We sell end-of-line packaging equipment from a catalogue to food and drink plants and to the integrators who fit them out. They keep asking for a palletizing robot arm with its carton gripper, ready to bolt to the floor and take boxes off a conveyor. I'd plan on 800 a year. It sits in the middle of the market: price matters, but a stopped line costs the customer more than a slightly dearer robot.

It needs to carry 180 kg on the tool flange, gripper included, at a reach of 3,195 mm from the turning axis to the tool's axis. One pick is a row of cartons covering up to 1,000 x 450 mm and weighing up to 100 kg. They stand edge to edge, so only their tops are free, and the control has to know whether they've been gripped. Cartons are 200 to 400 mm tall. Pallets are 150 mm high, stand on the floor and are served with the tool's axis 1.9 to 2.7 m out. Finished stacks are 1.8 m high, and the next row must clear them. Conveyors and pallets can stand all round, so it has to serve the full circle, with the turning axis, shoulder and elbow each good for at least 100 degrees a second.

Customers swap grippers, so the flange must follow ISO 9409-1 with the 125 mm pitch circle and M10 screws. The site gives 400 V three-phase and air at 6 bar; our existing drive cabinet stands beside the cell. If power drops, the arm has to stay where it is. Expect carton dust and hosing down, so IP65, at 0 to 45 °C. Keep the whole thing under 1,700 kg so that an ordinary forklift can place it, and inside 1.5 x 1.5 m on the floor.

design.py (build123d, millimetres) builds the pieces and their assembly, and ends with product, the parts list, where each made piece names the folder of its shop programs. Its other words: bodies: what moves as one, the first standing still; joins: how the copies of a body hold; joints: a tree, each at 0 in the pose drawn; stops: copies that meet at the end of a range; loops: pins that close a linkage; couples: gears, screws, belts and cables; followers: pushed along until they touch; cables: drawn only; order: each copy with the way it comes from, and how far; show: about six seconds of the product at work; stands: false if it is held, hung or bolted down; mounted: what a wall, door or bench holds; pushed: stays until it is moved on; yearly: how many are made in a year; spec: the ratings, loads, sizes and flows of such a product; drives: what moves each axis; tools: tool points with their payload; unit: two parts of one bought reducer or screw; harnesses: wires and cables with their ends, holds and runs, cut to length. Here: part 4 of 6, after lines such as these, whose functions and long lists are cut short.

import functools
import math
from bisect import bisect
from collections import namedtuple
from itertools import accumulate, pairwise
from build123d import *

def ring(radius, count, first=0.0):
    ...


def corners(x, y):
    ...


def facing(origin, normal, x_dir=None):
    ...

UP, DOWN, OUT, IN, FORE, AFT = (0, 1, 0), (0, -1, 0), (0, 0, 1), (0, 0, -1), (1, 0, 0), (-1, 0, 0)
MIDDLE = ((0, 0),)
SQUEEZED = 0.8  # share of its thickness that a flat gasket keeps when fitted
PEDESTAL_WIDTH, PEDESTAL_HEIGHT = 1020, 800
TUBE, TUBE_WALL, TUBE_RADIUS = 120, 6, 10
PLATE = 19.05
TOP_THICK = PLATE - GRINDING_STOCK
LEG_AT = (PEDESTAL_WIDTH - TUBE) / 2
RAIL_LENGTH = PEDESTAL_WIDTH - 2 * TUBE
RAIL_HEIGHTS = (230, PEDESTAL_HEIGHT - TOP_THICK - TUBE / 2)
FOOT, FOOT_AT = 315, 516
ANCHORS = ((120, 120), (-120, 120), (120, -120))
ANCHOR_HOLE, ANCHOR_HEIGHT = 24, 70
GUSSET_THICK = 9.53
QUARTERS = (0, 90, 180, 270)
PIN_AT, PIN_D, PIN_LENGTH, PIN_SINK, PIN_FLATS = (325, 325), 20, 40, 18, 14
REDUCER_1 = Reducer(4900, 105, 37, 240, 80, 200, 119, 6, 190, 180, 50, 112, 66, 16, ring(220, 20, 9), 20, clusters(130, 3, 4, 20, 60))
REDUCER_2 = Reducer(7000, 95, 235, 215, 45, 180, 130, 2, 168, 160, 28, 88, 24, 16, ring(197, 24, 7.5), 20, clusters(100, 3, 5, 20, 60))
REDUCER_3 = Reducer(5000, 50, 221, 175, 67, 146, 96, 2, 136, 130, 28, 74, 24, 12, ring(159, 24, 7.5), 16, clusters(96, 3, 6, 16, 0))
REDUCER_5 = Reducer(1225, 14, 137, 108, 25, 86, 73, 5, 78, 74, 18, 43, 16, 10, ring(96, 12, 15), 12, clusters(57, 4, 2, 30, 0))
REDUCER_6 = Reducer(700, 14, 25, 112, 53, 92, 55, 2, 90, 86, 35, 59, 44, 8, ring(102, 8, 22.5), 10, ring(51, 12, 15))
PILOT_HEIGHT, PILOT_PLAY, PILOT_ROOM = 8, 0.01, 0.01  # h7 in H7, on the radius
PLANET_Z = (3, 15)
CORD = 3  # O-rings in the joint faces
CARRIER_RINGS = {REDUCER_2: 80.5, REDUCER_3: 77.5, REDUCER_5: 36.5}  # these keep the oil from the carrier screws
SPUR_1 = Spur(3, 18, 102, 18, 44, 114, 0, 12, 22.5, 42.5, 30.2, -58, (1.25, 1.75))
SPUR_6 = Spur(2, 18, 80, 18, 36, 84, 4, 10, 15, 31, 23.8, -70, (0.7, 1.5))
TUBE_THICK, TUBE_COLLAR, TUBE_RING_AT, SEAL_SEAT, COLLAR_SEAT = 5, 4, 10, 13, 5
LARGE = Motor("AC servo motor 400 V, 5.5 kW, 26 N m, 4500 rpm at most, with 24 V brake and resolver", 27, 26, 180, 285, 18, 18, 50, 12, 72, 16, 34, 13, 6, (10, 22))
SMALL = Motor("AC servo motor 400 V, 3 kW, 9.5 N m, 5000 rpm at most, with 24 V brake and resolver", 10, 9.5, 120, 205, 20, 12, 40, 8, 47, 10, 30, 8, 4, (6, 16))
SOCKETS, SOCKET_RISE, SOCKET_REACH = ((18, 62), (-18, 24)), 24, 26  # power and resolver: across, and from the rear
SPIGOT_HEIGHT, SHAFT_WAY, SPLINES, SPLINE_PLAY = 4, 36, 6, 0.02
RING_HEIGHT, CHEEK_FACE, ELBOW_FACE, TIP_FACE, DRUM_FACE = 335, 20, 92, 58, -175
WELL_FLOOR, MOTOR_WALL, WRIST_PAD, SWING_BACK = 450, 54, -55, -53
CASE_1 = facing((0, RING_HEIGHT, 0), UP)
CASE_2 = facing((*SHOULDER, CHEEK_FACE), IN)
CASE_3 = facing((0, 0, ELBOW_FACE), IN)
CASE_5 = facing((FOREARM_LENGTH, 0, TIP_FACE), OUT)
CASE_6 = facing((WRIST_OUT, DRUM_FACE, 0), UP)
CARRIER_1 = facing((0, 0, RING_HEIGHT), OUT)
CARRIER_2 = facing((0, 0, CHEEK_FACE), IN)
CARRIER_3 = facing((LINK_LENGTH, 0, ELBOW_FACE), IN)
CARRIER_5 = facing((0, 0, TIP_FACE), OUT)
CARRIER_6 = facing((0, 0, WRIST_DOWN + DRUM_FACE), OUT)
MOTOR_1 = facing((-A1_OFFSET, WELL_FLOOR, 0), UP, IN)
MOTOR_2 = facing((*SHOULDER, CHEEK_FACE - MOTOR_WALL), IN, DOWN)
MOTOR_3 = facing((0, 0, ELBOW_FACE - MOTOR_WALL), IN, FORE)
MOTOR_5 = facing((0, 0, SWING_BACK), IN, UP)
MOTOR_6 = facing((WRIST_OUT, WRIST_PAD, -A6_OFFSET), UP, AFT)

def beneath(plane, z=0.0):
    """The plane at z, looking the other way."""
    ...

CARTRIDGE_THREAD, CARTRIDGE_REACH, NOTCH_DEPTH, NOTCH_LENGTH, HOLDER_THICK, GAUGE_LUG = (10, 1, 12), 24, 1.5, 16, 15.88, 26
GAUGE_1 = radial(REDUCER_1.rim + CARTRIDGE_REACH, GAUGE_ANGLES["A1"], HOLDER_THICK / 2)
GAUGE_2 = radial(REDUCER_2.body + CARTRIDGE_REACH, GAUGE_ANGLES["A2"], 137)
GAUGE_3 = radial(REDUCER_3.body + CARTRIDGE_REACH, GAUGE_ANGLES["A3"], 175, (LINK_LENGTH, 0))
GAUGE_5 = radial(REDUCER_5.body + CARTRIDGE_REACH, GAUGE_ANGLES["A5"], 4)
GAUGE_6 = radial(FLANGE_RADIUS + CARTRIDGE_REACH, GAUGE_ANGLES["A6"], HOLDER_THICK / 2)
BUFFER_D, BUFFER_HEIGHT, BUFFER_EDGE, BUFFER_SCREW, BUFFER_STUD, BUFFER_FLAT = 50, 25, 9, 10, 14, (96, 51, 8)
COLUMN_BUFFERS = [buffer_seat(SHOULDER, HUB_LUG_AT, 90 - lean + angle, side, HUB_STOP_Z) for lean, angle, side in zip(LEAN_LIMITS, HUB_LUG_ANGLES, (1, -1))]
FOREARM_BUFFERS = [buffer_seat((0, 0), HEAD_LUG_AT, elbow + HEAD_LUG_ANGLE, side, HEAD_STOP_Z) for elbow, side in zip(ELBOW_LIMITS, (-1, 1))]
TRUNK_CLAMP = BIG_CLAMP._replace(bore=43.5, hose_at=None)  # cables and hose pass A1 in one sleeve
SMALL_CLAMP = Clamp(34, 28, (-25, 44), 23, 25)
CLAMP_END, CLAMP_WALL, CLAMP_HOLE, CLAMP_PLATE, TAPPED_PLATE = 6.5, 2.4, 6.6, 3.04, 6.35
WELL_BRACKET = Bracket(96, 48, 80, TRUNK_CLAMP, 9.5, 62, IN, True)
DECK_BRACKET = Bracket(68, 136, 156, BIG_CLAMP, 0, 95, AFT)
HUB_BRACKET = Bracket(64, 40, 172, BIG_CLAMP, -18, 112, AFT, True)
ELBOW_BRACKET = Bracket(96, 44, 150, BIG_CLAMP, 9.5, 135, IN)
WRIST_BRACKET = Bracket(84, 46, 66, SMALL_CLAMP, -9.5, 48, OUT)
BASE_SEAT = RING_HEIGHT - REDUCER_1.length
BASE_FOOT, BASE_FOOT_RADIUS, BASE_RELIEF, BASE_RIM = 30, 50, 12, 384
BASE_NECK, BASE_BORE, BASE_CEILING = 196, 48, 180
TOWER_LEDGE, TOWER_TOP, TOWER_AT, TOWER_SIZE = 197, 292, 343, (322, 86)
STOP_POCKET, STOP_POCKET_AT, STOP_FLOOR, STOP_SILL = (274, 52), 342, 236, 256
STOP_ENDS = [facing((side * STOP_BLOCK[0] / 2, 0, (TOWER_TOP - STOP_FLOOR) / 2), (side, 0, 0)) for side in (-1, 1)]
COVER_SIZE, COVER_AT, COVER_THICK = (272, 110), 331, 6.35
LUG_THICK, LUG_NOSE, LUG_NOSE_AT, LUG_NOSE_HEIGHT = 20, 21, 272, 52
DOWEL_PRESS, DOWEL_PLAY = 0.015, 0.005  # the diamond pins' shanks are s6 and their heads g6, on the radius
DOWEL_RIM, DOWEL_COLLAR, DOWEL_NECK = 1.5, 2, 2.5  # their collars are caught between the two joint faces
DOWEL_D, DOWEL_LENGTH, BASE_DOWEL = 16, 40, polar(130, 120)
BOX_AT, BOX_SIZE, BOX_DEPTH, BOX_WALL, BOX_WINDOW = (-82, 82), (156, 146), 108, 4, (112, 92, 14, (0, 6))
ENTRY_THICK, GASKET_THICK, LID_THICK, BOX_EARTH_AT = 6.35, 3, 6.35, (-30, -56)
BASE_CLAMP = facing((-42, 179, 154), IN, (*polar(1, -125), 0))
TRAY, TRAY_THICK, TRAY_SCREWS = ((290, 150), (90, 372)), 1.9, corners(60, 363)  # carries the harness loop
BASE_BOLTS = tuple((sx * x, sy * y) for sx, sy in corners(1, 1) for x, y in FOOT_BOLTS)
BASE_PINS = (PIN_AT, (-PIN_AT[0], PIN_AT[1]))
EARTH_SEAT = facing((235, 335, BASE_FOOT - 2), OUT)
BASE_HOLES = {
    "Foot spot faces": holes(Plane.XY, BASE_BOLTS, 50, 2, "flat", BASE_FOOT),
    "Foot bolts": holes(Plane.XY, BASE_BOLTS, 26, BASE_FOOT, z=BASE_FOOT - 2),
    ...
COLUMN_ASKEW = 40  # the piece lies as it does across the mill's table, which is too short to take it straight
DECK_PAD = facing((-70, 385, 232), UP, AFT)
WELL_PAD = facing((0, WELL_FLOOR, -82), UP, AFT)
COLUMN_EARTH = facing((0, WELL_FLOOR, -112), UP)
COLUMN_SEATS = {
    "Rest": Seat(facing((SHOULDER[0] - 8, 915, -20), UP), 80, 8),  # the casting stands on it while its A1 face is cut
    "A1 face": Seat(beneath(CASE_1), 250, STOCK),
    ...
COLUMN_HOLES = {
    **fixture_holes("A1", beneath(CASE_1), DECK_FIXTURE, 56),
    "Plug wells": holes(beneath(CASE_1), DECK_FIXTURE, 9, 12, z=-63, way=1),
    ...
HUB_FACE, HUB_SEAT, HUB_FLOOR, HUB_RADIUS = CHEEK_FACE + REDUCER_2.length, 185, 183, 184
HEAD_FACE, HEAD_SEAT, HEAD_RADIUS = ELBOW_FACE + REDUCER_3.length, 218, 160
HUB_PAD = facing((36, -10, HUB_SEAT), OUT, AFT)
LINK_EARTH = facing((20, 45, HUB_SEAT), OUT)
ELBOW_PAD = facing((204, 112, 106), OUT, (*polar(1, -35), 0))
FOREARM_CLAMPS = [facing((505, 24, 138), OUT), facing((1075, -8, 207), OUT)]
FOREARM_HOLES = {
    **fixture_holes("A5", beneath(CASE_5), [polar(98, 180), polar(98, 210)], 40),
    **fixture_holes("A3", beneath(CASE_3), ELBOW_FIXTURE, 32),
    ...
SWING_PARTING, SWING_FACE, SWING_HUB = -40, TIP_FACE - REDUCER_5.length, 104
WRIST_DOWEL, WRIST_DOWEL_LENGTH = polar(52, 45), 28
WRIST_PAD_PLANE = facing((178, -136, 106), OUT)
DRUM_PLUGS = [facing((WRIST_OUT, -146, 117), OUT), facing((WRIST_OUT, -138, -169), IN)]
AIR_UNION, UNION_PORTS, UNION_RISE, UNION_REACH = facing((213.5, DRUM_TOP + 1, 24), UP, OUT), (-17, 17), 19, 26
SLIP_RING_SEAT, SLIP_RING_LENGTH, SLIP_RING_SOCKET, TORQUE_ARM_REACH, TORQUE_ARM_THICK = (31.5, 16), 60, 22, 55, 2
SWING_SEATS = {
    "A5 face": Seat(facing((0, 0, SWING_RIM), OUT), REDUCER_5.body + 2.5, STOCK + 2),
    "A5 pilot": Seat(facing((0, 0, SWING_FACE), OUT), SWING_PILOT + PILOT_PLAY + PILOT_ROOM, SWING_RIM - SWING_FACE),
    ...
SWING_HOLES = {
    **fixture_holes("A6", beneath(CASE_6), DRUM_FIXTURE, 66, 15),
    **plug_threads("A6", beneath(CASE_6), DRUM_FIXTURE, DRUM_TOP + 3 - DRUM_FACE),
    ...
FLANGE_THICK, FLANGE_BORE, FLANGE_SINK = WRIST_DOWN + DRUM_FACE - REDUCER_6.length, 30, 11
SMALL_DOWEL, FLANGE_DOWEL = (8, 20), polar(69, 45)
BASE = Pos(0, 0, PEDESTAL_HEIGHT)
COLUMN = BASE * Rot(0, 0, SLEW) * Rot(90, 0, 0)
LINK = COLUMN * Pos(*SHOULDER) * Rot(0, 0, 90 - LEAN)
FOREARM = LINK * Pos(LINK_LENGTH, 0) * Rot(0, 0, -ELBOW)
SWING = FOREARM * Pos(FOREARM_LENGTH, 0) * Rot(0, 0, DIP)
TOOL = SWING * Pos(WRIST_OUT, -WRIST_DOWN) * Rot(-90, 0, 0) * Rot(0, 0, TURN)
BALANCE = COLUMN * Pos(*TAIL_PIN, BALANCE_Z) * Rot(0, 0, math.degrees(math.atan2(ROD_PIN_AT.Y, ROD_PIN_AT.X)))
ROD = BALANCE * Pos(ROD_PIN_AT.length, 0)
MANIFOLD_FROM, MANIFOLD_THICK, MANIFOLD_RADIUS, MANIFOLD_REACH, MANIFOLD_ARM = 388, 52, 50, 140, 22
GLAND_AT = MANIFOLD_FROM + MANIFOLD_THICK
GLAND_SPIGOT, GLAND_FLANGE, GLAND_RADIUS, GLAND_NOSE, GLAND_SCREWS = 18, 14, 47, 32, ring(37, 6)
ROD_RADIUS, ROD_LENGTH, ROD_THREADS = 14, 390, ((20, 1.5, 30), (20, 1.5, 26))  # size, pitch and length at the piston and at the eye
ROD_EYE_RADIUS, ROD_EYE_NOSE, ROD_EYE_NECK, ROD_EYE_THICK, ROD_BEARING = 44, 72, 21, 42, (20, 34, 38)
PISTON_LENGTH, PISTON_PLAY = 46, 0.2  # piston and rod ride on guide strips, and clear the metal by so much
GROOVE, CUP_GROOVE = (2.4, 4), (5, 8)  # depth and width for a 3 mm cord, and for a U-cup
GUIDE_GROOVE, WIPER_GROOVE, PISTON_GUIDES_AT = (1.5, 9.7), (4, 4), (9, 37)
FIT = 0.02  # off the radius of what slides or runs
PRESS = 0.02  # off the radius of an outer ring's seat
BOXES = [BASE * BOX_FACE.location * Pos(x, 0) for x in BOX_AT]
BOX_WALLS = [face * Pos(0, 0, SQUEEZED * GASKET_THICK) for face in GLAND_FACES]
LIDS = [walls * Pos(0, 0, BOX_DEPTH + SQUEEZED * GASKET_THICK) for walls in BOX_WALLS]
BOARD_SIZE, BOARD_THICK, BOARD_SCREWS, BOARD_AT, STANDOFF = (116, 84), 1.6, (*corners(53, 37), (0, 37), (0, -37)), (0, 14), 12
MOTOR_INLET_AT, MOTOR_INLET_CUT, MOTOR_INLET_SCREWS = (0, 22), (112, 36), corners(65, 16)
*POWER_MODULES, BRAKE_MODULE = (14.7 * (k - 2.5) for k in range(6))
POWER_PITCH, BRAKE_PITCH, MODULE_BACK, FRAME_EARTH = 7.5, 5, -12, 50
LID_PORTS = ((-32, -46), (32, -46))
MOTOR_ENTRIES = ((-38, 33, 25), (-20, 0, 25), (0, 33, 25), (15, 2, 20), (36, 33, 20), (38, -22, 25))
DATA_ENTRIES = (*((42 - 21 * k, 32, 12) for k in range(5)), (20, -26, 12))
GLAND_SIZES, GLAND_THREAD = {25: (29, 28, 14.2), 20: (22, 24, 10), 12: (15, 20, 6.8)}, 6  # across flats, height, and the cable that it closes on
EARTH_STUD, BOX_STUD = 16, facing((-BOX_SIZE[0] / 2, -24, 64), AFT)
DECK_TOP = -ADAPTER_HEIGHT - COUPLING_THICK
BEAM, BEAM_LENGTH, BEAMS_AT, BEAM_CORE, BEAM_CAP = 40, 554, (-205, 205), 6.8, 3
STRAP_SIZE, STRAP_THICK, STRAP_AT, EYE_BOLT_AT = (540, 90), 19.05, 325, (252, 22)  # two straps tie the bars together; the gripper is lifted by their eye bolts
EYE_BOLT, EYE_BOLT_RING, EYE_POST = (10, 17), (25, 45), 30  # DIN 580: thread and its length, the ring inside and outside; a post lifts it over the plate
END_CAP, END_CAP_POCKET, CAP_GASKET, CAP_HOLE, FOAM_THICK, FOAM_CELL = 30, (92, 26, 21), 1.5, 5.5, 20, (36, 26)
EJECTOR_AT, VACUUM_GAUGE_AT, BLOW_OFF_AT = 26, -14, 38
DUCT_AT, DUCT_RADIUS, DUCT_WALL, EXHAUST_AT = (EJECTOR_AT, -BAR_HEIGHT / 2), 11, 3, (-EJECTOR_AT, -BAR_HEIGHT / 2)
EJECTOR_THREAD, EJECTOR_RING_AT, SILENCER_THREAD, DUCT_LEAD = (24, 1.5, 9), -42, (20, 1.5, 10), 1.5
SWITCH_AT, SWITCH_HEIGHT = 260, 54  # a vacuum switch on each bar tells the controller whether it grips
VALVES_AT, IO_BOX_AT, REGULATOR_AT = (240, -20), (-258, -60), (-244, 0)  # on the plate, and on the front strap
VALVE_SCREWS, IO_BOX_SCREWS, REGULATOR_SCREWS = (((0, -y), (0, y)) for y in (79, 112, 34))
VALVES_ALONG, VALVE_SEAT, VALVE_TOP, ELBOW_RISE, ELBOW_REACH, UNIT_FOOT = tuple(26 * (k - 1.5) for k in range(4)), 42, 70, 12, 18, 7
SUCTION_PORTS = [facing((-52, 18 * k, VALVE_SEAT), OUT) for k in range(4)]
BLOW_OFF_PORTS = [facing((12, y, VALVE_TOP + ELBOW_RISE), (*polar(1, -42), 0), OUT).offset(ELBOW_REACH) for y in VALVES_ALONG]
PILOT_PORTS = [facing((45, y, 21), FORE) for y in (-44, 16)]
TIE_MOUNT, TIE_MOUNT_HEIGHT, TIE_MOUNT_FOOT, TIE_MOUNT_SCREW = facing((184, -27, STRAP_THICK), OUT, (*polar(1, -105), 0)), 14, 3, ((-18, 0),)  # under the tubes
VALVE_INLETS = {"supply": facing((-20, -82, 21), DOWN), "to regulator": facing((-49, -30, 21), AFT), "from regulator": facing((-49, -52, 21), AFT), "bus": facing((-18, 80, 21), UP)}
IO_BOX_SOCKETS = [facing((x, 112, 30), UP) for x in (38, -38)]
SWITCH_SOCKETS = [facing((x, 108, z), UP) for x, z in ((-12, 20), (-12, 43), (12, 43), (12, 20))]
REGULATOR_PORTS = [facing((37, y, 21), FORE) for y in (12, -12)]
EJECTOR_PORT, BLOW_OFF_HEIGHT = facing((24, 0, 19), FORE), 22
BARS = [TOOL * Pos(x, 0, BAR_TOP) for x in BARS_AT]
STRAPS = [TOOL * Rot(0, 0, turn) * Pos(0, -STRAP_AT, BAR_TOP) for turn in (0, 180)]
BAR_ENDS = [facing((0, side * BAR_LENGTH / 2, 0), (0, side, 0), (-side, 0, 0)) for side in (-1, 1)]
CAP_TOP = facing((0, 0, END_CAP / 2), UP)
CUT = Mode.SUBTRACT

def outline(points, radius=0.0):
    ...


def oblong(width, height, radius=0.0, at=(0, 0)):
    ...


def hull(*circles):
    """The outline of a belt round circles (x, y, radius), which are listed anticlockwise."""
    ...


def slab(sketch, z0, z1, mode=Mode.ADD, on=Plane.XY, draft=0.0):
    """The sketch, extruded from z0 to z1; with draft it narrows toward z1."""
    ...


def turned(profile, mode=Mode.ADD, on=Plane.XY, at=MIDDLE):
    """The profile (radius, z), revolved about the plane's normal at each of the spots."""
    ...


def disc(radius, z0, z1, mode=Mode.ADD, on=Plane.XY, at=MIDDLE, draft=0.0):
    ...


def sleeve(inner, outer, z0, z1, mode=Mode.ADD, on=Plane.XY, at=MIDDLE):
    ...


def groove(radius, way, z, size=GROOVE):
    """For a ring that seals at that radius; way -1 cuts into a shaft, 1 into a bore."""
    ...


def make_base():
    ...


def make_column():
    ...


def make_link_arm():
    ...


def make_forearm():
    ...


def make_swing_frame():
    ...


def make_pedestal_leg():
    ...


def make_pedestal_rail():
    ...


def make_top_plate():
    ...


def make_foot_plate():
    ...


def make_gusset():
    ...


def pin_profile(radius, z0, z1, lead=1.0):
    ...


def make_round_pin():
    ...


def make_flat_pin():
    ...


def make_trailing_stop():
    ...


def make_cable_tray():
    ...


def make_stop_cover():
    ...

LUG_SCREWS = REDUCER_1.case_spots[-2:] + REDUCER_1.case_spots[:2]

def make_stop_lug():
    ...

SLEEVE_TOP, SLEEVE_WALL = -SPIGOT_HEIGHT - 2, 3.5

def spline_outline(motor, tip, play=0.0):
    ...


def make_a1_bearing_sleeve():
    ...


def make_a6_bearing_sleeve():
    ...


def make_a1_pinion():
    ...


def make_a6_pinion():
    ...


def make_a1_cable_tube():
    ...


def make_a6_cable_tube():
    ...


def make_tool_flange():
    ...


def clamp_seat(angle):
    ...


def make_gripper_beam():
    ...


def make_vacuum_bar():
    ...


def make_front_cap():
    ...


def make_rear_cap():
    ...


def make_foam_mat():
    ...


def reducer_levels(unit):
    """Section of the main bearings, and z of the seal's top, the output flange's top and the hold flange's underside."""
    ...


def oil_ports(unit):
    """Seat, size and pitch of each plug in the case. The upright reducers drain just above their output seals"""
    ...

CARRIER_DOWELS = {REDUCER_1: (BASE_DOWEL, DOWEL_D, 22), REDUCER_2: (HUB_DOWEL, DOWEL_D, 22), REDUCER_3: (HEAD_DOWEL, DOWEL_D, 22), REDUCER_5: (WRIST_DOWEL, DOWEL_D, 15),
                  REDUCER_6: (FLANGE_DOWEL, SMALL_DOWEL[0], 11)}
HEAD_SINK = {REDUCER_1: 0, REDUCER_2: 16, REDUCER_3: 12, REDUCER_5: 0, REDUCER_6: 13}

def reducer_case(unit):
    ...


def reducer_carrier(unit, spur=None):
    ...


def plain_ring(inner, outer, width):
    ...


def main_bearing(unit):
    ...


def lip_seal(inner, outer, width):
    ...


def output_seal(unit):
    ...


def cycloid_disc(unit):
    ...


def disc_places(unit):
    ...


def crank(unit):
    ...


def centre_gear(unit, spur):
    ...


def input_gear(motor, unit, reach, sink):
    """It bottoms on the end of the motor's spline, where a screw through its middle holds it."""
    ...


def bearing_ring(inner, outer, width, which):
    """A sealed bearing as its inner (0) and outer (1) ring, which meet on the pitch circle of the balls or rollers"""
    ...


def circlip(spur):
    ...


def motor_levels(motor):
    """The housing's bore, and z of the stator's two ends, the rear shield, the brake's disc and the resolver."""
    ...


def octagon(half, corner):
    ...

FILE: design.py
def motor_housing(motor):
    bore, _, _, shield, brake, _ = motor_levels(motor)
    half, seat = motor.width / 2, 2 * motor.shaft
    with BuildPart() as part:
        slab(octagon(half, 0.1 * half), 0, motor.flange)
        slab(octagon(half - 2, 0.42 * half), motor.flange, shield)
        slab(octagon(half, 0.36 * half), shield, motor.length)
        chamfer(part.edges().group_by(Axis.Z)[-1], 3)
        turned([(0, motor.length), (0.45 * half, motor.length), (0.4 * half, motor.length + motor.cap), (0, motor.length + motor.cap)])
        turned([(0, 0), (motor.spigot - PILOT_PLAY, 0), (motor.spigot - PILOT_PLAY, 1 - SPIGOT_HEIGHT), (motor.spigot - 1, -SPIGOT_HEIGHT), (0, -SPIGOT_HEIGHT)])
        disc(motor.screw + 1, motor.flange, motor.length, CUT, at=corners(motor.spread, motor.spread))
        disc(0.56 * motor.screw, 0, motor.flange, CUT, at=corners(motor.spread, motor.spread))
        sleeve(motor.spigot + 1, motor.spigot + 1 + GROOVE[1], 0, GROOVE[0], CUT)
        turned([(0, -5), (motor.shaft + 0.5, -5), (motor.shaft + 0.5, 4), (seat, 4), (seat, 4 + motor.shaft), (bore, 4 + motor.shaft), (bore, shield), (seat, shield), (seat, shield + motor.shaft),
                (motor.shaft + 2, shield + motor.shaft), (motor.shaft + 2, brake), (bore, brake), (bore, motor.length - 5), (0, motor.length - 5)], CUT)
    return part.part


def motor_stator(motor):
    bore, front, rear, _, _, _ = motor_levels(motor)
    with BuildPart() as part:
        sleeve(0.6 * bore, bore, front, rear)
        disc(0.09 * bore, front, rear, CUT, at=ring(0.77 * bore, 12))
    return part.part


def motor_windings(motor):
    bore, front, rear, _, _, _ = motor_levels(motor)
    head = 0.075 * motor.length
    with BuildPart() as part:
        disc(0.085 * bore, front, rear, at=ring(0.77 * bore, 12))
        for z in (front - head, rear):
            sleeve(0.64 * bore, 0.92 * bore, z, z + head)
    return part.part


def motor_rotor(motor):
    bore, front, rear, shield, brake, resolver = motor_levels(motor)
    with BuildSketch() as splines:
        add(outline(spline_outline(motor, motor.shaft + 0.2, SPLINE_PLAY)))
        Circle(motor.root - FIT)
    with BuildPart() as part:
        turned(pin_profile(motor.shaft - FIT, -motor.shaft_length, motor.length - 7))
        disc(motor.shaft + 3, 4.1 + motor.shaft, shield - 0.1)
        disc(0.6 * bore - 0.8, front, rear)
        disc(0.75 * bore, brake + 0.2, brake + 5.8)
        slab(Face(Wire.make_circle(motor.shaft + 2), [splines.sketch.face().outer_wire()]), -motor.shaft_length, SLEEVE_TOP + 1, CUT)
        disc(motor.end_screw[0] / 2, -motor.shaft_length, motor.end_screw[1] - motor.shaft_length, CUT)
    return part.part


def motor_brake(motor):
    bore, _, _, _, brake, resolver = motor_levels(motor)
    with BuildPart() as part:
        sleeve(motor.shaft + 3, 0.9 * bore, brake, resolver)
        disc(0.78 * bore, brake, brake + 6, CUT)
    return part.part


def motor_resolver(motor):
    with BuildPart() as part:
        sleeve(motor.shaft + 0.5, motor.shaft + 16, motor_levels(motor)[-1], motor.length - 5)
    return part.part


def angled_socket():
    """M23, on a swivel; its mouth looks along x."""
    with BuildPart() as part:
        disc(14, 0, 5)
        disc(11, 5, SOCKET_RISE)
        turned(pin_profile(13, -14, SOCKET_REACH), on=facing((0, 0, SOCKET_RISE), FORE))
    return part.part


# ---- Standard parts
def hexagon(across):
    return outline(ring(across / math.sqrt(3), 6))


@functools.cache
def cap_screw(d, length):
    head, key = {3: (5.5, 2.5), 4: (7, 3), 5: (8.5, 4), 6: (10, 5), 8: (13, 6), 10: (16, 8), 12: (18, 10), 16: (24, 14), 20: (30, 17)}[d]
    with BuildPart() as part:
        turned([(0, -length), (d / 2 - 0.6, -length), (d / 2, 0.6 - length), (d / 2, 0), (head / 2, 0), (head / 2, 0.9 * d), (head / 2 - 0.1 * d, d), (0, d)])
        slab(hexagon(key), 0.45 * d, d, CUT)
    return part.part


def hexagon_bolt(d, length, across, head):
    with BuildPart() as part:
        disc(d / 2, -length, 0)
        slab(hexagon(across), 0, head)
    return part.part

def nut(d, across, height):
    with BuildPart() as part:
        slab(hexagon(across), 0, height)
        disc(d / 2, 0, height, CUT)
    return part.part


def stud(d, z0, z1, key=0):
    with BuildPart() as part:
        turned(pin_profile(d / 2, z0, z1, 0.1 * d))
        if key:
            slab(hexagon(key), z1 - key, z1, CUT)
    return part.part


@functools.cache
def diamond_dowel(d, length, shank=None):
    """A shank, a collar, a neck, and a head that is relieved along x, so that it locates along y only."""
    shank = shank or length / 2
    with BuildPart() as part:
        turned(pin_profile(d / 2 + DOWEL_PRESS, -shank, 0, 0.1 * d))
        disc(d / 2 + DOWEL_RIM, 0, DOWEL_COLLAR)
        disc(0.38 * d, DOWEL_COLLAR, DOWEL_NECK)
        turned(pin_profile(d / 2 - DOWEL_PLAY, DOWEL_NECK, length - shank, 0.1 * d))
        for side in (-1, 1):
            slab(outline([(side * x * d, y * d) for x, y in ((0.4, 0), (0.1, 0.6), (0.6, 0.6), (0.6, -0.6), (0.1, -0.6))]), DOWEL_NECK, length - shank, CUT)
    return part.part


def o_ring(radius):
    with BuildPart() as part:
        Torus(radius, CORD / 2)
    return part.part


def tube_seal(unit, spur):
    """At its free size, with its open side down, to the oil."""
    return lip_seal(unit.bore - 0.4, unit.bore + 10.2, spur.seal)


def u_cup(inner):
    """The heel is z = 0, and the lips open upward, to the pressure. They are drawn free, each 0.6 into what it presses on."""
    side = [(0.35, 0), (0.1, 0.4), (0.1, 2.8), (-0.6, 5.7), (0, 7), (1, 7)]
    with BuildPart() as part:
        turned([*((inner + r, z) for r, z in side), (inner + CUP_GROOVE[0] / 2, 3.9), *((inner + CUP_GROOVE[0] - r, z) for r, z in side[::-1])])
    return part.part


def guide_strip(inner, outer):
    """Cut from the roll, with a gap that lets the oil through to the seal."""
    half = GUIDE_GROOVE[1] / 2 - 0.1
    with BuildPart() as part:
        sleeve(inner, outer, -half, half)
        slab(oblong(8, 1.5, at=(inner, 0)), -half, half, CUT)
    return part.part


def wiper():
    """Its lip points outward, and is drawn free."""
    depth, width = WIPER_GROOVE
    with BuildPart() as part:
        turned([(ROD_RADIUS + r, z - width / 2) for r, z in ((1, 0), (depth, 0), (depth, width), (-0.4, width), (-0.4, width - 0.6), (1, 1.5))])
    return part.part


def base_grommet():
    """Guards the harness from the edge of the cast bore; its flange lies under z = 0."""
    with BuildPart() as part:
        turned([(BASE_BORE - 4, -8), (BASE_BORE + 10, -8), (BASE_BORE + 10, 0), (BASE_BORE - 0.4, 0), (BASE_BORE + 0.3, 20), (BASE_BORE - 4, 20)])
        fillet(part.edges().group_by(Axis.Z)[0], 6)
    return part.part


def screw_plug(d, length):
    with BuildPart() as part:
        disc(d / 2, -length, 0)
        disc(d / 2 + 2.5, 0, 3)
        slab(hexagon(d / 2), -4, 3, CUT)
    return part.part


def screw_in(d, length, across, height, profile):
    """A fitting: thread, hexagon, and a round body (radius, z) above it."""
    with BuildPart() as part:
        disc(d / 2, -length, 0)
        slab(hexagon(across), 0, height)
        turned([(0, height), *profile, (0, profile[-1][1])])
    return part.part


def buffer():
    with BuildPart() as part:
        disc(BUFFER_SCREW / 2, -BUFFER_STUD, 0)
        disc(BUFFER_D / 2, 0, BUFFER_HEIGHT)
        fillet(part.edges().group_by(Axis.Z)[-1], BUFFER_EDGE)
    return part.part


def zeroing_cartridge():
    """Its spring holds the pin clear of the other link until the gauge is screwed on in place of the cap."""
    with BuildPart() as part:
        add(screw_in(CARTRIDGE_THREAD[0], CARTRIDGE_THREAD[2], 13, 4, [(6, 4), (6, 7)]))
        turned([(0, 2 - CARTRIDGE_REACH), (2, 4.5 - CARTRIDGE_REACH), (2, 0), (0, 0)])
    return part.part


def accumulator():
    with BuildPart() as part:
        disc(10, -14, 0)
        slab(hexagon(36), 0, 20)
        with BuildSketch(Plane.XZ):
            with Locations((0, 110)):
                SlotOverall(168, 128, rotation=90)
                SlotOverall(154, 114, rotation=90, mode=CUT)
            split(bisect_by=Plane.YZ)
        revolve(axis=Axis.Z)
        turned([(62, 106), (64, 106), (65, 108), (65, 112), (64, 114), (62, 114)])  # the weld between its halves
        disc(17, 20, 31)
        disc(14, 189, 206)
        disc(4, -14, 40, CUT)
    return part.part


def gauge(d, length, radius, rise, depth):
    with BuildPart() as part:
        disc(d / 2, -length, 0)
        slab(hexagon(d + 4), 0, rise)
        turned(pin_profile(radius, rise, rise + depth, 2))
        disc(radius - 4, rise + depth - 2, rise + depth, CUT)
        with BuildSketch(Plane.XY.offset(rise + depth - 2)):
            with PolarLocations(radius - 8, 11, -45, 297):
                Rectangle(4, 0.8)
        extrude(amount=-0.4, mode=CUT)
        slab(outline([(-2, -4), (2, -4), (0, radius - 11)]), rise + depth - 2, rise + depth - 1)
    return part.part


def rod_boot():
    """Its collar is 2% under the gland's size, and its lip rides on the rod ahead of the gland's wiper. It keeps its length over the stroke"""
    folds = [(48 if k % 2 else 43, GLAND_FLANGE + 12 + 7 * k) for k in range(9)]
    end, cup, floor, lip = folds[-1][1] + 6, 33, 72, ROD_RADIUS - 0.3
    with BuildPart() as part:
        turned([(0.98 * GLAND_RADIUS, 2), (GLAND_RADIUS + 3, 2), (GLAND_RADIUS + 3, GLAND_FLANGE + 6), *[(r + 2, z) for r, z in folds], (43, end), (cup, end), (cup, floor + 2), (lip, floor + 2),
                (lip, floor), (cup + 2, floor), (cup + 2, end - 2), (41.5, end - 2), *folds[::-1], (0.98 * GLAND_RADIUS, GLAND_FLANGE + 6)])
    return part.part


def boot_clamp():
    with BuildPart() as part:
        sleeve(GLAND_RADIUS + 2.7, GLAND_RADIUS + 3.5, 4, 12)
        slab(oblong(10, 4, 1, (0, GLAND_RADIUS + 5)), 4, 12)
    return part.part


def standoff():
    """Its head is pressed flush into the lid, whose metal flows into the groove behind it."""
    with BuildPart() as part:
        turned([(0, 0), (2.14, 0), (2.14, 0.9), (1.9, 0.9), (1.9, 1.25), (2.1, 1.25), (2.1, STANDOFF - 0.2), (1.9, STANDOFF), (0, STANDOFF)])
        disc(1.5, STANDOFF - 5, STANDOFF, CUT)
    return part.part


def motor_inlet():
    with BuildPart() as part:
        slab(oblong(140, 45, 4), 0, 5)
        slab(oblong(120, 43, 5), 5, 29)
        slab(oblong(MOTOR_INLET_CUT[0] - 2, MOTOR_INLET_CUT[1] - 2, 3), MODULE_BACK, 0)
        slab(oblong(112, 35, 3), 14, 29, CUT)
        for x in (*POWER_MODULES, BRAKE_MODULE):
            slab(oblong(14, 33, 1, (x, 0)), 14, 27)
        disc(2, 16, 27, CUT, at=[(x, POWER_PITCH * (k - 1.5)) for x in POWER_MODULES for k in range(4)])
        disc(0.8, 16, 27, CUT, at=[(BRAKE_MODULE + side * BRAKE_PITCH / 2, BRAKE_PITCH * (k - 2.5)) for side in (-1, 1) for k in range(6)])
        disc(2.25, 0, 5, CUT, at=MOTOR_INLET_SCREWS)
    return part.part


def cable_gland(d, cable=None):
    """Drawn closed on its cable."""
    across, height, usual = GLAND_SIZES[d]
    with BuildPart() as part:
        add(screw_in(d, GLAND_THREAD, across, 4, [(d / 2, 4), (d / 2, height - 2), (d / 2 - 1.5, height)]))
        slab(hexagon(across), height - 12, height - 4)
        disc((cable or usual) / 2, -GLAND_THREAD, height, CUT)
    return part.part


def slip_ring_rotor():
    """Its collar sits in the top of the A6 cable tube, at z = 0."""
    radius, depth = SLIP_RING_SEAT
    with BuildPart() as part:
        turned(pin_profile(radius + PRESS, -depth, 0, 0.5))
        turned(pin_profile(25, -SLIP_RING_LENGTH, -depth + 2))
        disc(10, 10 - SLIP_RING_LENGTH, 0, CUT)
    return part.part


def slip_ring_stator():
    """With its socket and its torque arm, which lies on z = 0."""
    with BuildPart() as part:
        disc(10 - FIT, 9.1 - SLIP_RING_LENGTH, 0)
        slab(hull((0, 0, 14), (TORQUE_ARM_REACH, 0, 8)), 0, TORQUE_ARM_THICK)
        turned([(0, 0), (13, 0), (13, 11), (12, 12), (7, 12), (7, SLIP_RING_SOCKET), (0, SLIP_RING_SOCKET)])
        disc(3.3, 0, TORQUE_ARM_THICK, CUT, at=[(TORQUE_ARM_REACH, 0)])
    return part.part


def air_union():
    with BuildPart() as part:
        disc(5, -10, 0)
        slab(hexagon(22), 0, 7)
        slab(oblong(24, 60, 4), 7, 2 * UNION_RISE - 7)
        turned(pin_profile(11, 0, UNION_REACH), on=facing((0, 0, UNION_RISE), FORE), at=[(y, 0) for y in UNION_PORTS])
    return part.part


def ejector():
    """Its swivel's push-in mouth looks along x. The nozzles lie in line, and suck through the cross hole ahead of the collar."""
    d, _, length = EJECTOR_THREAD
    with BuildPart() as part:
        disc(8.5, -110, -length)
        turned(pin_profile(DUCT_RADIUS - 0.15, EJECTOR_RING_AT - 6, EJECTOR_RING_AT + 6))
        groove(DUCT_RADIUS, -1, EJECTOR_RING_AT)
        disc(d / 2, -length, 0)
        slab(hexagon(27), 0, 7)
        turned(pin_profile(12, 6, EJECTOR_PORT.origin.Z + 15))
        turned(pin_profile(11, -EJECTOR_PORT.origin.X, 0), on=EJECTOR_PORT)
        turned([(0, -110), (7, -110), (3, -30), (3, -14), (0.8, -13), (0.8, -10), (3, -6), (3, EJECTOR_PORT.origin.Z + 4), (0, EJECTOR_PORT.origin.Z + 4)], CUT)
        disc(2.5, -EJECTOR_PORT.origin.X, 0, CUT, EJECTOR_PORT)
        disc(4.5, -10, 10, CUT, facing((0, 0, -20), UP))
    return part.part


def silencer():
    with BuildPart() as part:
        add(screw_in(SILENCER_THREAD[0], SILENCER_THREAD[2], 27, 6, [(13, 6), (13, 29), (12, 30)]))
        disc(7.5, -SILENCER_THREAD[2], 30, CUT)
    return part.part


def valve_terminal():
    """The manifold, with its foot and its push-in ports."""
    with BuildPart() as part:
        slab(oblong(64, 176, 4), 0, UNIT_FOOT)
        slab(oblong(70, 136, 3), UNIT_FOOT, VALVE_SEAT)
        for port in SUCTION_PORTS:
            turned(pin_profile(8, -30, 0), on=port)
            disc(6, 0, 20, on=facing(port.offset(-21).origin, FORE))
        for port in VALVE_INLETS.values():
            disc(8, -16, 0, on=port)
        for port in PILOT_PORTS:
            disc(7, -12, 0, on=port)
        disc(3.3, 0, UNIT_FOOT, CUT, at=VALVE_SCREWS)
    return part.part


def valve_slice():
    """A suction valve and a blow-off valve in one body, with their solenoids and a swivel elbow."""
    port = BLOW_OFF_PORTS[0]
    with BuildPart() as part:
        slab(oblong(46, 24, 2, (3, VALVES_ALONG[0])), VALVE_SEAT, VALVE_TOP)
        slab(oblong(22, 21, 4, (33, VALVES_ALONG[0])), VALVE_SEAT + 2, VALVE_TOP - 3)
        turned(pin_profile(8, VALVE_TOP - 2, VALVE_TOP + ELBOW_RISE + 9, 2), at=[tuple(port.offset(-ELBOW_REACH).origin)[:2]])
        disc(7, -ELBOW_REACH, 0, on=port)
    return part.part


def valve_cover():
    """Over the valves' plugs and lamps."""
    with BuildPart() as part:
        slab(oblong(18, 124, 3, (-30, 0)), VALVE_SEAT, VALVE_TOP + 2)
        fillet(part.edges().group_by(Axis.Z)[-1], 2)
    return part.part


def valve_silencer():
    with BuildPart() as part:
        slab(hexagon(22), 0, 6)
        turned(pin_profile(14, 6, 34, 2))
    return part.part


def eye_bolt():
    (d, length), (inner, outer) = EYE_BOLT, EYE_BOLT_RING
    with BuildPart() as part:
        turned([(0, -length), (d / 2 - 1, -length), (d / 2, 1 - length), (d / 2, 0), (inner / 2, 0), (inner / 2, 4), (3, 8), (0, 8)])
        with Locations(Plane.XZ.shift_origin((0, 0, outer / 2 + 0.5))):
            Torus((outer + inner) / 4, (outer - inner) / 4)
    return part.part


def tie_mount():
    with BuildPart() as part:
        slab(oblong(36, 16, 4, (-8, 0)), 0, TIE_MOUNT_FOOT)
        slab(oblong(20, 16, 4), TIE_MOUNT_FOOT, TIE_MOUNT_HEIGHT)
        slab(oblong(10, 20), 5, TIE_MOUNT_HEIGHT - 4, CUT)
        disc(3.3, 0, TIE_MOUNT_FOOT, CUT, at=TIE_MOUNT_SCREW)
    return part.part


def eye_post():
    d, length = EYE_BOLT
    with BuildPart() as part:
        add(screw_in(d, length, 24, EYE_POST - 1, [(11.8, EYE_POST - 1), (11.5, EYE_POST)]))
        disc(d / 2, EYE_POST - length - 4, EYE_POST, CUT)
    return part.part


def beam_cap():
    with BuildPart() as part:
        slab(oblong(BEAM, BEAM, 1.5), 0, BEAM_CAP)
        chamfer(part.edges().group_by(Axis.Z)[-1], 1)
        turned(pin_profile(BEAM_CORE / 2 + 0.04, -10, 1))
    return part.part


def io_box():
    with BuildPart() as part:
        slab(oblong(120, 200, 8), 0, 54)
        slab(oblong(123, 203, 9), 54, 70)
        fillet(part.edges().group_by(Axis.Z)[-1], 3)
        slab(oblong(40, 240, 6), 0, UNIT_FOOT)
        for port in IO_BOX_SOCKETS:
            disc(7, -16, 0, on=port)
        for port in SWITCH_SOCKETS:
            disc(5, -12, 0, on=port)
        disc(3.3, 0, UNIT_FOOT, CUT, at=IO_BOX_SCREWS)
    return part.part


def regulator():
    with BuildPart() as part:
        slab(oblong(48, 82, 4), 0, UNIT_FOOT)
        slab(oblong(46, 56, 6), UNIT_FOOT, 52)
        turned([(0, 52), (20, 52), (20, 62), (16, 64), (15, 84), (0, 84)])
        turned(pin_profile(19, 21, 36), on=facing((0, 0, 29), AFT))
        for port in REGULATOR_PORTS:
            disc(8, -16, 0, on=port)
        disc(3.3, 0, UNIT_FOOT, CUT, at=REGULATOR_SCREWS)
    return part.part


# ---- Places
def at_holes(frame, row, lift=0.0):
    """A place in the mouth of each hole, with z pointing out of it."""
    return [frame * Plane(mouth - row.way * lift, z_dir=-row.way).location for mouth in row.mouths]


def from_below(frame, spots, z):
    return [frame * Pos(*spot, z) * Rot(180, 0, 0) for spot in spots]


def from_above(frame, spots, z):
    return [frame * Pos(*spot, z) for spot in spots]


def along_x(frame, x):
    return frame * Pos(x, 0) * Rot(0, 90, 0)


AXES = ("A1", "A2", "A3", "A5", "A6")
REDUCERS = dict(zip(AXES, (REDUCER_1, REDUCER_2, REDUCER_3, REDUCER_5, REDUCER_6)))
MOTOR_OF = dict(zip(AXES, (LARGE, LARGE, LARGE, SMALL, SMALL)))
CASES = dict(zip(AXES, (COLUMN * CASE_1.location, COLUMN * CASE_2.location, FOREARM * CASE_3.location, FOREARM * CASE_5.location, SWING * CASE_6.location)))
CARRIERS = dict(zip(AXES, (BASE * CARRIER_1.location, LINK * CARRIER_2.location, LINK * CARRIER_3.location, SWING * CARRIER_5.location, TOOL * CARRIER_6.location)))
MOTORS = dict(zip(AXES, (COLUMN * MOTOR_1.location, COLUMN * MOTOR_2.location, FOREARM * MOTOR_3.location, SWING * MOTOR_5.location, SWING * MOTOR_6.location)))
SWIVEL = dict(zip(AXES, (-90, 90, -60, 90, 0)))
MOTOR_SOCKETS = {axis: [MOTORS[axis] * Pos(motor.width / 2, across, motor.length - back) * Rot(0, 90, 0) * Rot(0, 0, SWIVEL[axis]) for across, back in SOCKETS] for axis, motor in MOTOR_OF.items()}
BRACKETS = {"well": (COLUMN * WELL_PAD.location, WELL_BRACKET), "deck": (COLUMN * DECK_PAD.location, DECK_BRACKET), "hub": (LINK * HUB_PAD.location, HUB_BRACKET),
            "elbow": (FOREARM * ELBOW_PAD.location, ELBOW_BRACKET), "wrist": (SWING * WRIST_PAD_PLANE.location, WRIST_BRACKET)}
ON_BRACKET = {name: place * clamp_seat(angle).location * Pos(0, 0, angle.clamp.half) for name, (place, angle) in BRACKETS.items()}
CLAMPS = {"base": BASE * BASE_CLAMP.location * Pos(0, 0, TRUNK_CLAMP.half),
          **{name: FOREARM * pad.location * Pos(0, 0, SMALL_CLAMP.half) for name, pad in zip(("forearm", "tip"), FOREARM_CLAMPS)}, **ON_BRACKET}
CLAMP_PIECES = {  # how many of the piece a clamp takes, and which clamps take it
    "Trunk clamp": (2, ("base", "well")), "Big clamp": (2, ("deck", "hub", "elbow")), "Small clamp": (2, ("forearm", "tip", "wrist")),
    "Big clamp plate": (1, ("base", "deck", "elbow")), "Small clamp plate": (1, ("forearm", "tip", "wrist")), "Tapped clamp plate": (1, ("well", "hub")),
    "Base clamp screw": (2, ("base",)), "Big clamp screw": (2, ("deck", "elbow")), "Inner clamp screw": (2, ("well", "hub")),
    "Forearm clamp screw": (2, ("forearm", "tip")), "Wrist clamp screw": (2, ("wrist",)),
}
TRAILING_STOP = BASE * Pos(0, STOP_POCKET_AT, STOP_FLOOR)
SIDES = [Rot(0, 0, quarter) for quarter in QUARTERS]
ANCHOR_PLACES = [side * Pos(FOOT_AT + x, FOOT_AT + y) for side in SIDES for x, y in ANCHORS]
MANIFOLD = along_x(BALANCE, MANIFOLD_FROM)
GLAND_PLACE = along_x(BALANCE, GLAND_AT)
PISTON_PLACE = along_x(ROD, -ROD_EYE_NOSE - ROD_LENGTH - PISTON_LENGTH)
CAPS = [[bar * end.location * Pos(0, 0, SQUEEZED * CAP_GASKET) for bar in BARS] for end in BAR_ENDS]
EJECTORS = [cap * Pos(*DUCT_AT, END_CAP) * Rot(0, 0, 90) for cap in CAPS[0]]
BLOW_OFFS = [cap * CAP_TOP.location * Pos(BLOW_OFF_AT, 0) for cap in CAPS[0]]
VALVES, IO_BOX = (TOOL * Pos(*spot, DECK_TOP) for spot in (VALVES_AT, IO_BOX_AT))
REGULATOR = STRAPS[0] * Pos(*REGULATOR_AT, STRAP_THICK)
INLETS = {"motor": LIDS[0] * Pos(*MOTOR_INLET_AT, LID_THICK), "air": LIDS[0] * Pos(*LID_PORTS[1], LID_THICK),
          "data": LIDS[1] * Pos(*LID_PORTS[0], LID_THICK), "signal": LIDS[1] * Pos(*LID_PORTS[1], LID_THICK)}
ENTRIES = [from_below(box, [entry[:2] for entry in entries], 0) for box, entries in zip(BOXES, (MOTOR_ENTRIES, DATA_ENTRIES))]
SLIP_RING = CARRIERS["A6"] * Pos(0, 0, SPUR_6.tube_top)
SLIP_RING_STATOR = SWING * SWING_SEATS["Tube face"].plane.location
SWITCHES = [bar * Pos(0, SWITCH_AT) for bar in BARS]
EARTH_STUDS = {"lid": (from_below(LIDS[0], LID_PORTS, 0)[0], LID_THICK), "box": (BOX_WALLS[0] * beneath(BOX_STUD, -BOX_WALL).location, BOX_WALL)}  # inner face, and wall
CASE_PLUGS = {axis: [CASES[axis] * port.location for port, _, _ in oil_ports(unit)] for axis, unit in REDUCERS.items()}
OIL_PLUGS = [*CASE_PLUGS["A1"], *at_holes(COLUMN, COLUMN_HOLES["A1 filling plug"]), *CASE_PLUGS["A2"], *CASE_PLUGS["A3"],
             *at_holes(FOREARM, FOREARM_HOLES["Oil plugs"]), *(SWING * seat.location for seat in DRUM_PLUGS)]
SPURS = {"A1": SPUR_1, "A6": SPUR_6}
INPUT_GEARS = {"A2": (MOTOR_WALL - PLANET_Z[0], 1), "A3": (MOTOR_WALL - PLANET_Z[0], 1), "A5": (TIP_FACE - SWING_BACK + PLANET_Z[1], 8)}  # reach, and depth of the screw's head
GAUGE_HOLDERS = {"A1": BASE * Pos(0, 0, TOWER_TOP), "A6": CASES["A6"] * Pos(0, 0, -REDUCER_6.flange - HOLDER_THICK)}
CARTRIDGES = [frame * seat.location for frame, seat in ((GAUGE_HOLDERS["A1"], GAUGE_1), (LINK, GAUGE_2), (LINK, GAUGE_3), (SWING, GAUGE_5), (GAUGE_HOLDERS["A6"], GAUGE_6))]
RING_SINK = GROOVE[0] / 2
BUFFERS = [COLUMN * seat.location for seat in COLUMN_BUFFERS] + [FOREARM * seat.location for seat in FOREARM_BUFFERS]
FIXTURE_PLUGS = {link: [place for name, row in table.items() if name.endswith("fixture plugs") for place in at_holes(frame, row)]
                 for link, frame, table in (("column", COLUMN, COLUMN_HOLES), ("forearm", FOREARM, FOREARM_HOLES), ("swing frame", SWING, SWING_HOLES))}

if __name__ == "__main__":
    leg, rail, top_plate, foot_plate, gusset = make_pedestal_leg(), make_pedestal_rail(), make_top_plate(), make_foot_plate(), make_gusset()
    beam, bar, front_cap, rear_cap, foam = make_gripper_beam(), make_vacuum_bar(), make_front_cap(), make_rear_cap(), make_foam_mat()
    halves = (Rot(0, 0, 0), Rot(0, 180, 0))
    large, small = [MOTORS[axis] for axis in AXES[:3]], [MOTORS[axis] for axis in AXES[3:]]

    def each(piece, places):
        return [place * piece for place in places]

    def motor_bearings(motor, places):
        return each(plain_ring(motor.shaft, 2 * motor.shaft, motor.shaft), [place * Pos(0, 0, z) for place in places for z in (4, motor_levels(motor)[3])])

    def main_bearings(axis):
        low, high = reducer_levels(REDUCERS[axis])[2:]
        return each(main_bearing(REDUCERS[axis]), [CASES[axis] * Pos(0, 0, z) for z in (low + high, high)])

    def seal(axis):
        return CASES[axis] * Pos(0, 0, REDUCERS[axis].proud - REDUCERS[axis].length) * output_seal(REDUCERS[axis])

    def discs(axis):
        return each(cycloid_disc(REDUCERS[axis]), [CARRIERS[axis] * place for place in disc_places(REDUCERS[axis])])

    def cranks(axis):
        return each(crank(REDUCERS[axis]), from_above(CARRIERS[axis], ring(REDUCERS[axis].crank, 3), 0))

    def case_ring(axis):
        return CASES[axis] * Pos(0, 0, -RING_SINK) * o_ring(REDUCERS[axis].pilot + 3)

    def carrier_ring(axis):
        unit = REDUCERS[axis]
        radius, z = (CARRIER_RINGS[unit], RING_SINK) if unit in CARRIER_RINGS else (unit.bore - RING_SINK, TUBE_RING_AT + SPURS[axis].tube_sink)
        return CARRIERS[axis] * Pos(0, 0, z - unit.length) * o_ring(radius)

    def carrier_dowel(axis, length):
        (x, y), d, _ = CARRIER_DOWELS[REDUCERS[axis]]
        return CARRIERS[axis] * facing((x, y, -REDUCERS[axis].length), OUT, (x, y, 0)).location * diamond_dowel(d, length)

    def pinion_bearing(axis, which):
        spur = SPURS[axis]
        return MOTORS[axis] * Pos(0, 0, spur.bearing_at) * bearing_ring(spur.journal, spur.race, spur.width, which)

    def gear_screws(length, *axes):
        return [from_below(MOTORS[axis], MIDDLE, INPUT_GEARS[axis][1] - INPUT_GEARS[axis][0])[0] * cap_screw(MOTOR_OF[axis].end_screw[0], length) for axis in axes]

    def in_clamps(name, piece, places):
        return each(piece, [CLAMPS[clamp] * place for clamp in CLAMP_PIECES[name][1] for place in places])

    def clamp_screws(name, clamp, length):
        return in_clamps(name, cap_screw(6, length), [Pos(0, y, clamp.half + CLAMP_PLATE) for y in clamp.screws])

    def case_screws(axis, length):
        unit = REDUCERS[axis]
        return each(cap_screw(unit.case_screw, length), from_below(CASES[axis], unit.case_spots[2:-2] if axis == "A1" else unit.case_spots, HEAD_SINK[unit] - unit.flange))

    def carrier_screws(axis, length, grip):
        unit = REDUCERS[axis]
        return each(cap_screw(unit.carrier_screw, length), from_below(CARRIERS[axis], unit.carrier_spots, -unit.length - grip))

    assembly = Compound(children=[
        *each(foot_plate, [side * Pos(FOOT_AT, FOOT_AT) for side in SIDES]),  # Foot plate
        *each(leg, [side * Pos(LEG_AT, LEG_AT, PLATE) for side in SIDES]),  # Pedestal leg
        *each(rail, [side * Pos(LEG_AT, RAIL_LENGTH / 2, z) * Rot(90, 0, 0) for z in RAIL_HEIGHTS for side in SIDES]),  # Pedestal rail
        *each(gusset, [side * Pos(LEG_AT, LEG_AT, PLATE) * Rot(0, 0, turn) * Pos(TUBE / 2, GUSSET_THICK / 2) * Rot(90, 0, 0) for turn in (0, 90) for side in SIDES]),  # Gusset
        *each(top_plate, [side * Pos(0, 0, PEDESTAL_HEIGHT - TOP_THICK) for side in SIDES]),  # Top plate
        *each(stud(20, 0, ANCHOR_HEIGHT), ANCHOR_PLACES),  # Anchor stud
        *each(plain_ring(10.5, 18.5, 3), [place * Pos(0, 0, PLATE) for place in ANCHOR_PLACES]),  # Anchor washer
        *each(nut(20, 30, 18), [place * Pos(0, 0, PLATE + 3) for place in ANCHOR_PLACES]),  # Anchor nut
        BASE * Pos(*BASE_PINS[0], -PIN_SINK) * make_round_pin(),  # Round pin-1
        BASE * Pos(*BASE_PINS[1], -PIN_SINK) * make_flat_pin(),  # Flat pin-1
        BASE * make_base(),  # Base-1
        *each(plain_ring(12.5, 22, 4), from_above(BASE, BASE_BOLTS, BASE_FOOT - 2)),  # Base washer
        *each(hexagon_bolt(24, 80, 36, 15), from_above(BASE, BASE_BOLTS, BASE_FOOT + 2)),  # Base bolt
        *each(nut(24, 36, 21.5), from_below(BASE, BASE_BOLTS, -TOP_THICK)),  # Base nut
        TRAILING_STOP * make_trailing_stop(),  # Trailing stop-1
        *each(buffer(), [TRAILING_STOP * end.location for end in STOP_ENDS]),  # Stop buffer
        BASE * Pos(0, 0, TOWER_TOP) * make_stop_cover(),  # Stop cover-1
        *each(cap_screw(8, 20), at_holes(BASE, BASE_HOLES["Cover screws"], COVER_THICK)),  # Stop cover screw
        *each(cap_screw(8, 12), at_holes(BASE, BASE_HOLES["Front boss"])),  # Blanking screw
        *each(cap_screw(8, 20), at_holes(BASE, BASE_HOLES["Earth screw"], ENTRY_THICK)),  # Earth screw
        *each(cap_screw(8, 12), [BASE * EARTH_SEAT.location, COLUMN * COLUMN_EARTH.location, LINK * LINK_EARTH.location]),  # Bonding screw
        BASE * Pos(0, 0, BASE_CEILING - 2) * base_grommet(),  # Base grommet-1
        BASE * Pos(0, 0, BASE_RELIEF - TRAY_THICK) * make_cable_tray(),  # Cable tray-1
        *each(cap_screw(6, 10), at_holes(BASE, BASE_HOLES["Tray screws"], TRAY_THICK)),  # Tray screw

        COLUMN * Rot(0, 0, -COLUMN_ASKEW) * make_column(),  # Column-1
        LINK * make_link_arm(),  # Link arm-1
        FOREARM * make_forearm(),  # Forearm-1
        SWING * make_swing_frame(),  # Swing frame-1
        TOOL * make_tool_flange(),  # Tool flange-1
        CASES["A1"] * reducer_case(REDUCER_1),  # A1 reducer case-1
        CARRIERS["A1"] * reducer_carrier(REDUCER_1, SPUR_1),  # A1 reducer carrier-1
        *main_bearings("A1"),  # A1 main bearing
        seal("A1"),  # A1 output seal-1
        *discs("A1"),  # A1 cycloid disc
        *cranks("A1"),  # A1 crank
        case_ring("A1"),  # A1 case O-ring-1
        carrier_ring("A1"),  # A1 carrier O-ring-1
        *case_screws("A1", 100),  # A1 case screw
        *carrier_screws("A1", 65, BASE_SEAT - BASE_CEILING),  # A1 carrier screw
        CASES["A2"] * reducer_case(REDUCER_2),  # A2 reducer case-1
        CARRIERS["A2"] * reducer_carrier(REDUCER_2),  # A2 reducer carrier-1
        *main_bearings("A2"),  # A2 main bearing
        seal("A2"),  # A2 output seal-1
        *discs("A2"),  # A2 cycloid disc
        *cranks("A2"),  # A2 crank
        case_ring("A2"),  # A2 case O-ring-1
        carrier_ring("A2"),  # A2 carrier O-ring-1
        *case_screws("A2", 55),  # A2 case screw
        *carrier_screws("A2", 60, HUB_SEAT - HUB_FACE),  # A2 carrier screw
        CASES["A3"] * reducer_case(REDUCER_3),  # A3 reducer case-1
        CARRIERS["A3"] * reducer_carrier(REDUCER_3),  # A3 reducer carrier-1
        *main_bearings("A3"),  # A3 main bearing
        seal("A3"),  # A3 output seal-1
        *discs("A3"),  # A3 cycloid disc
        *cranks("A3"),  # A3 crank
        case_ring("A3"),  # A3 case O-ring-1
        carrier_ring("A3"),  # A3 carrier O-ring-1
        *case_screws("A3", 80),  # A3 case screw
        *carrier_screws("A3", 50, HEAD_SEAT - HEAD_FACE),  # A3 carrier screw
        CASES["A5"] * reducer_case(REDUCER_5),  # A5 reducer case-1
        CARRIERS["A5"] * reducer_carrier(REDUCER_5),  # A5 reducer carrier-1
        *main_bearings("A5"),  # A5 main bearing
        seal("A5"),  # A5 output seal-1
        *discs("A5"),  # A5 cycloid disc
        *cranks("A5"),  # A5 crank
        case_ring("A5"),  # A5 case O-ring-1
        carrier_ring("A5"),  # A5 carrier O-ring-1
        *case_screws("A5", 45),  # A5 case screw
        *carrier_screws("A5", 40, SWING_FACE - SWING_BACK - 14),  # A5 carrier screw
        CASES["A6"] * reducer_case(REDUCER_6),  # A6 reducer case-1
        CARRIERS["A6"] * reducer_carrier(REDUCER_6, SPUR_6),  # A6 reducer carrier-1
        *main_bearings("A6"),  # A6 main bearing
        seal("A6"),  # A6 output seal-1
        *discs("A6"),  # A6 cycloid disc
        *cranks("A6"),  # A6 crank
        case_ring("A6"),  # A6 case O-ring-1
        carrier_ring("A6"),  # A6 carrier O-ring-1
        *case_screws("A6", 55),  # A6 case screw
        *carrier_screws("A6", 20, FLANGE_THICK - FLANGE_SINK),  # A6 carrier screw
        CASES["A1"] * Pos(0, 0, -REDUCER_1.flange - LUG_THICK) * make_stop_lug(),  # Stop lug-1
        *each(cap_screw(16, 120), from_below(CASES["A1"], LUG_SCREWS, -REDUCER_1.flange - LUG_THICK)),  # Stop lug screw
        carrier_dowel("A1", DOWEL_LENGTH),  # Base dowel-1
        TOOL * facing((*FLANGE_DOWEL, FLANGE_THICK), OUT, (*FLANGE_DOWEL, 0)).location * diamond_dowel(*SMALL_DOWEL),  # Flange dowel-1
        *(carrier_dowel(axis, DOWEL_LENGTH) for axis in ("A2", "A3")),  # Link dowel
        carrier_dowel("A5", WRIST_DOWEL_LENGTH),  # Wrist dowel-1
        CASES["A1"] * centre_gear(REDUCER_1, SPUR_1),  # A1 centre gear-1
        CASES["A6"] * centre_gear(REDUCER_6, SPUR_6),  # A6 centre gear-1
        CARRIERS["A1"] * Pos(0, 0, -REDUCER_1.length) * make_a1_cable_tube(),  # A1 cable tube-1
        CARRIERS["A6"] * Pos(0, 0, SPUR_6.tube_sink - REDUCER_6.length) * make_a6_cable_tube(),  # A6 cable tube-1
        COLUMN * COLUMN_SEATS["Tube seal"].plane.location * Pos(0, 0, SPUR_1.seal) * Rot(180, 0, 0) * tube_seal(REDUCER_1, SPUR_1),  # A1 tube seal-1
        SWING * SWING_SEATS["Tube seal"].plane.location * Pos(0, 0, SPUR_6.seal) * Rot(180, 0, 0) * tube_seal(REDUCER_6, SPUR_6),  # A6 tube seal-1
        MOTORS["A1"] * make_a1_pinion(),  # A1 pinion-1
        MOTORS["A2"] * input_gear(LARGE, REDUCER_2, *INPUT_GEARS["A2"]),  # A2 input gear-1
        MOTORS["A3"] * input_gear(LARGE, REDUCER_3, *INPUT_GEARS["A3"]),  # A3 input gear-1
        MOTORS["A5"] * input_gear(SMALL, REDUCER_5, *INPUT_GEARS["A5"]),  # A5 input gear-1
        MOTORS["A6"] * make_a6_pinion(),  # A6 pinion-1
        pinion_bearing("A1", 0),  # A1 pinion bearing inner-1
        pinion_bearing("A1", 1),  # A1 pinion bearing outer-1
        MOTORS["A1"] * circlip(SPUR_1),  # A1 circlip-1
        MOTORS["A1"] * make_a1_bearing_sleeve(),  # A1 bearing sleeve-1
        pinion_bearing("A6", 0),  # A6 pinion bearing inner-1
        pinion_bearing("A6", 1),  # A6 pinion bearing outer-1
        MOTORS["A6"] * circlip(SPUR_6),  # A6 circlip-1
        MOTORS["A6"] * make_a6_bearing_sleeve(),  # A6 bearing sleeve-1
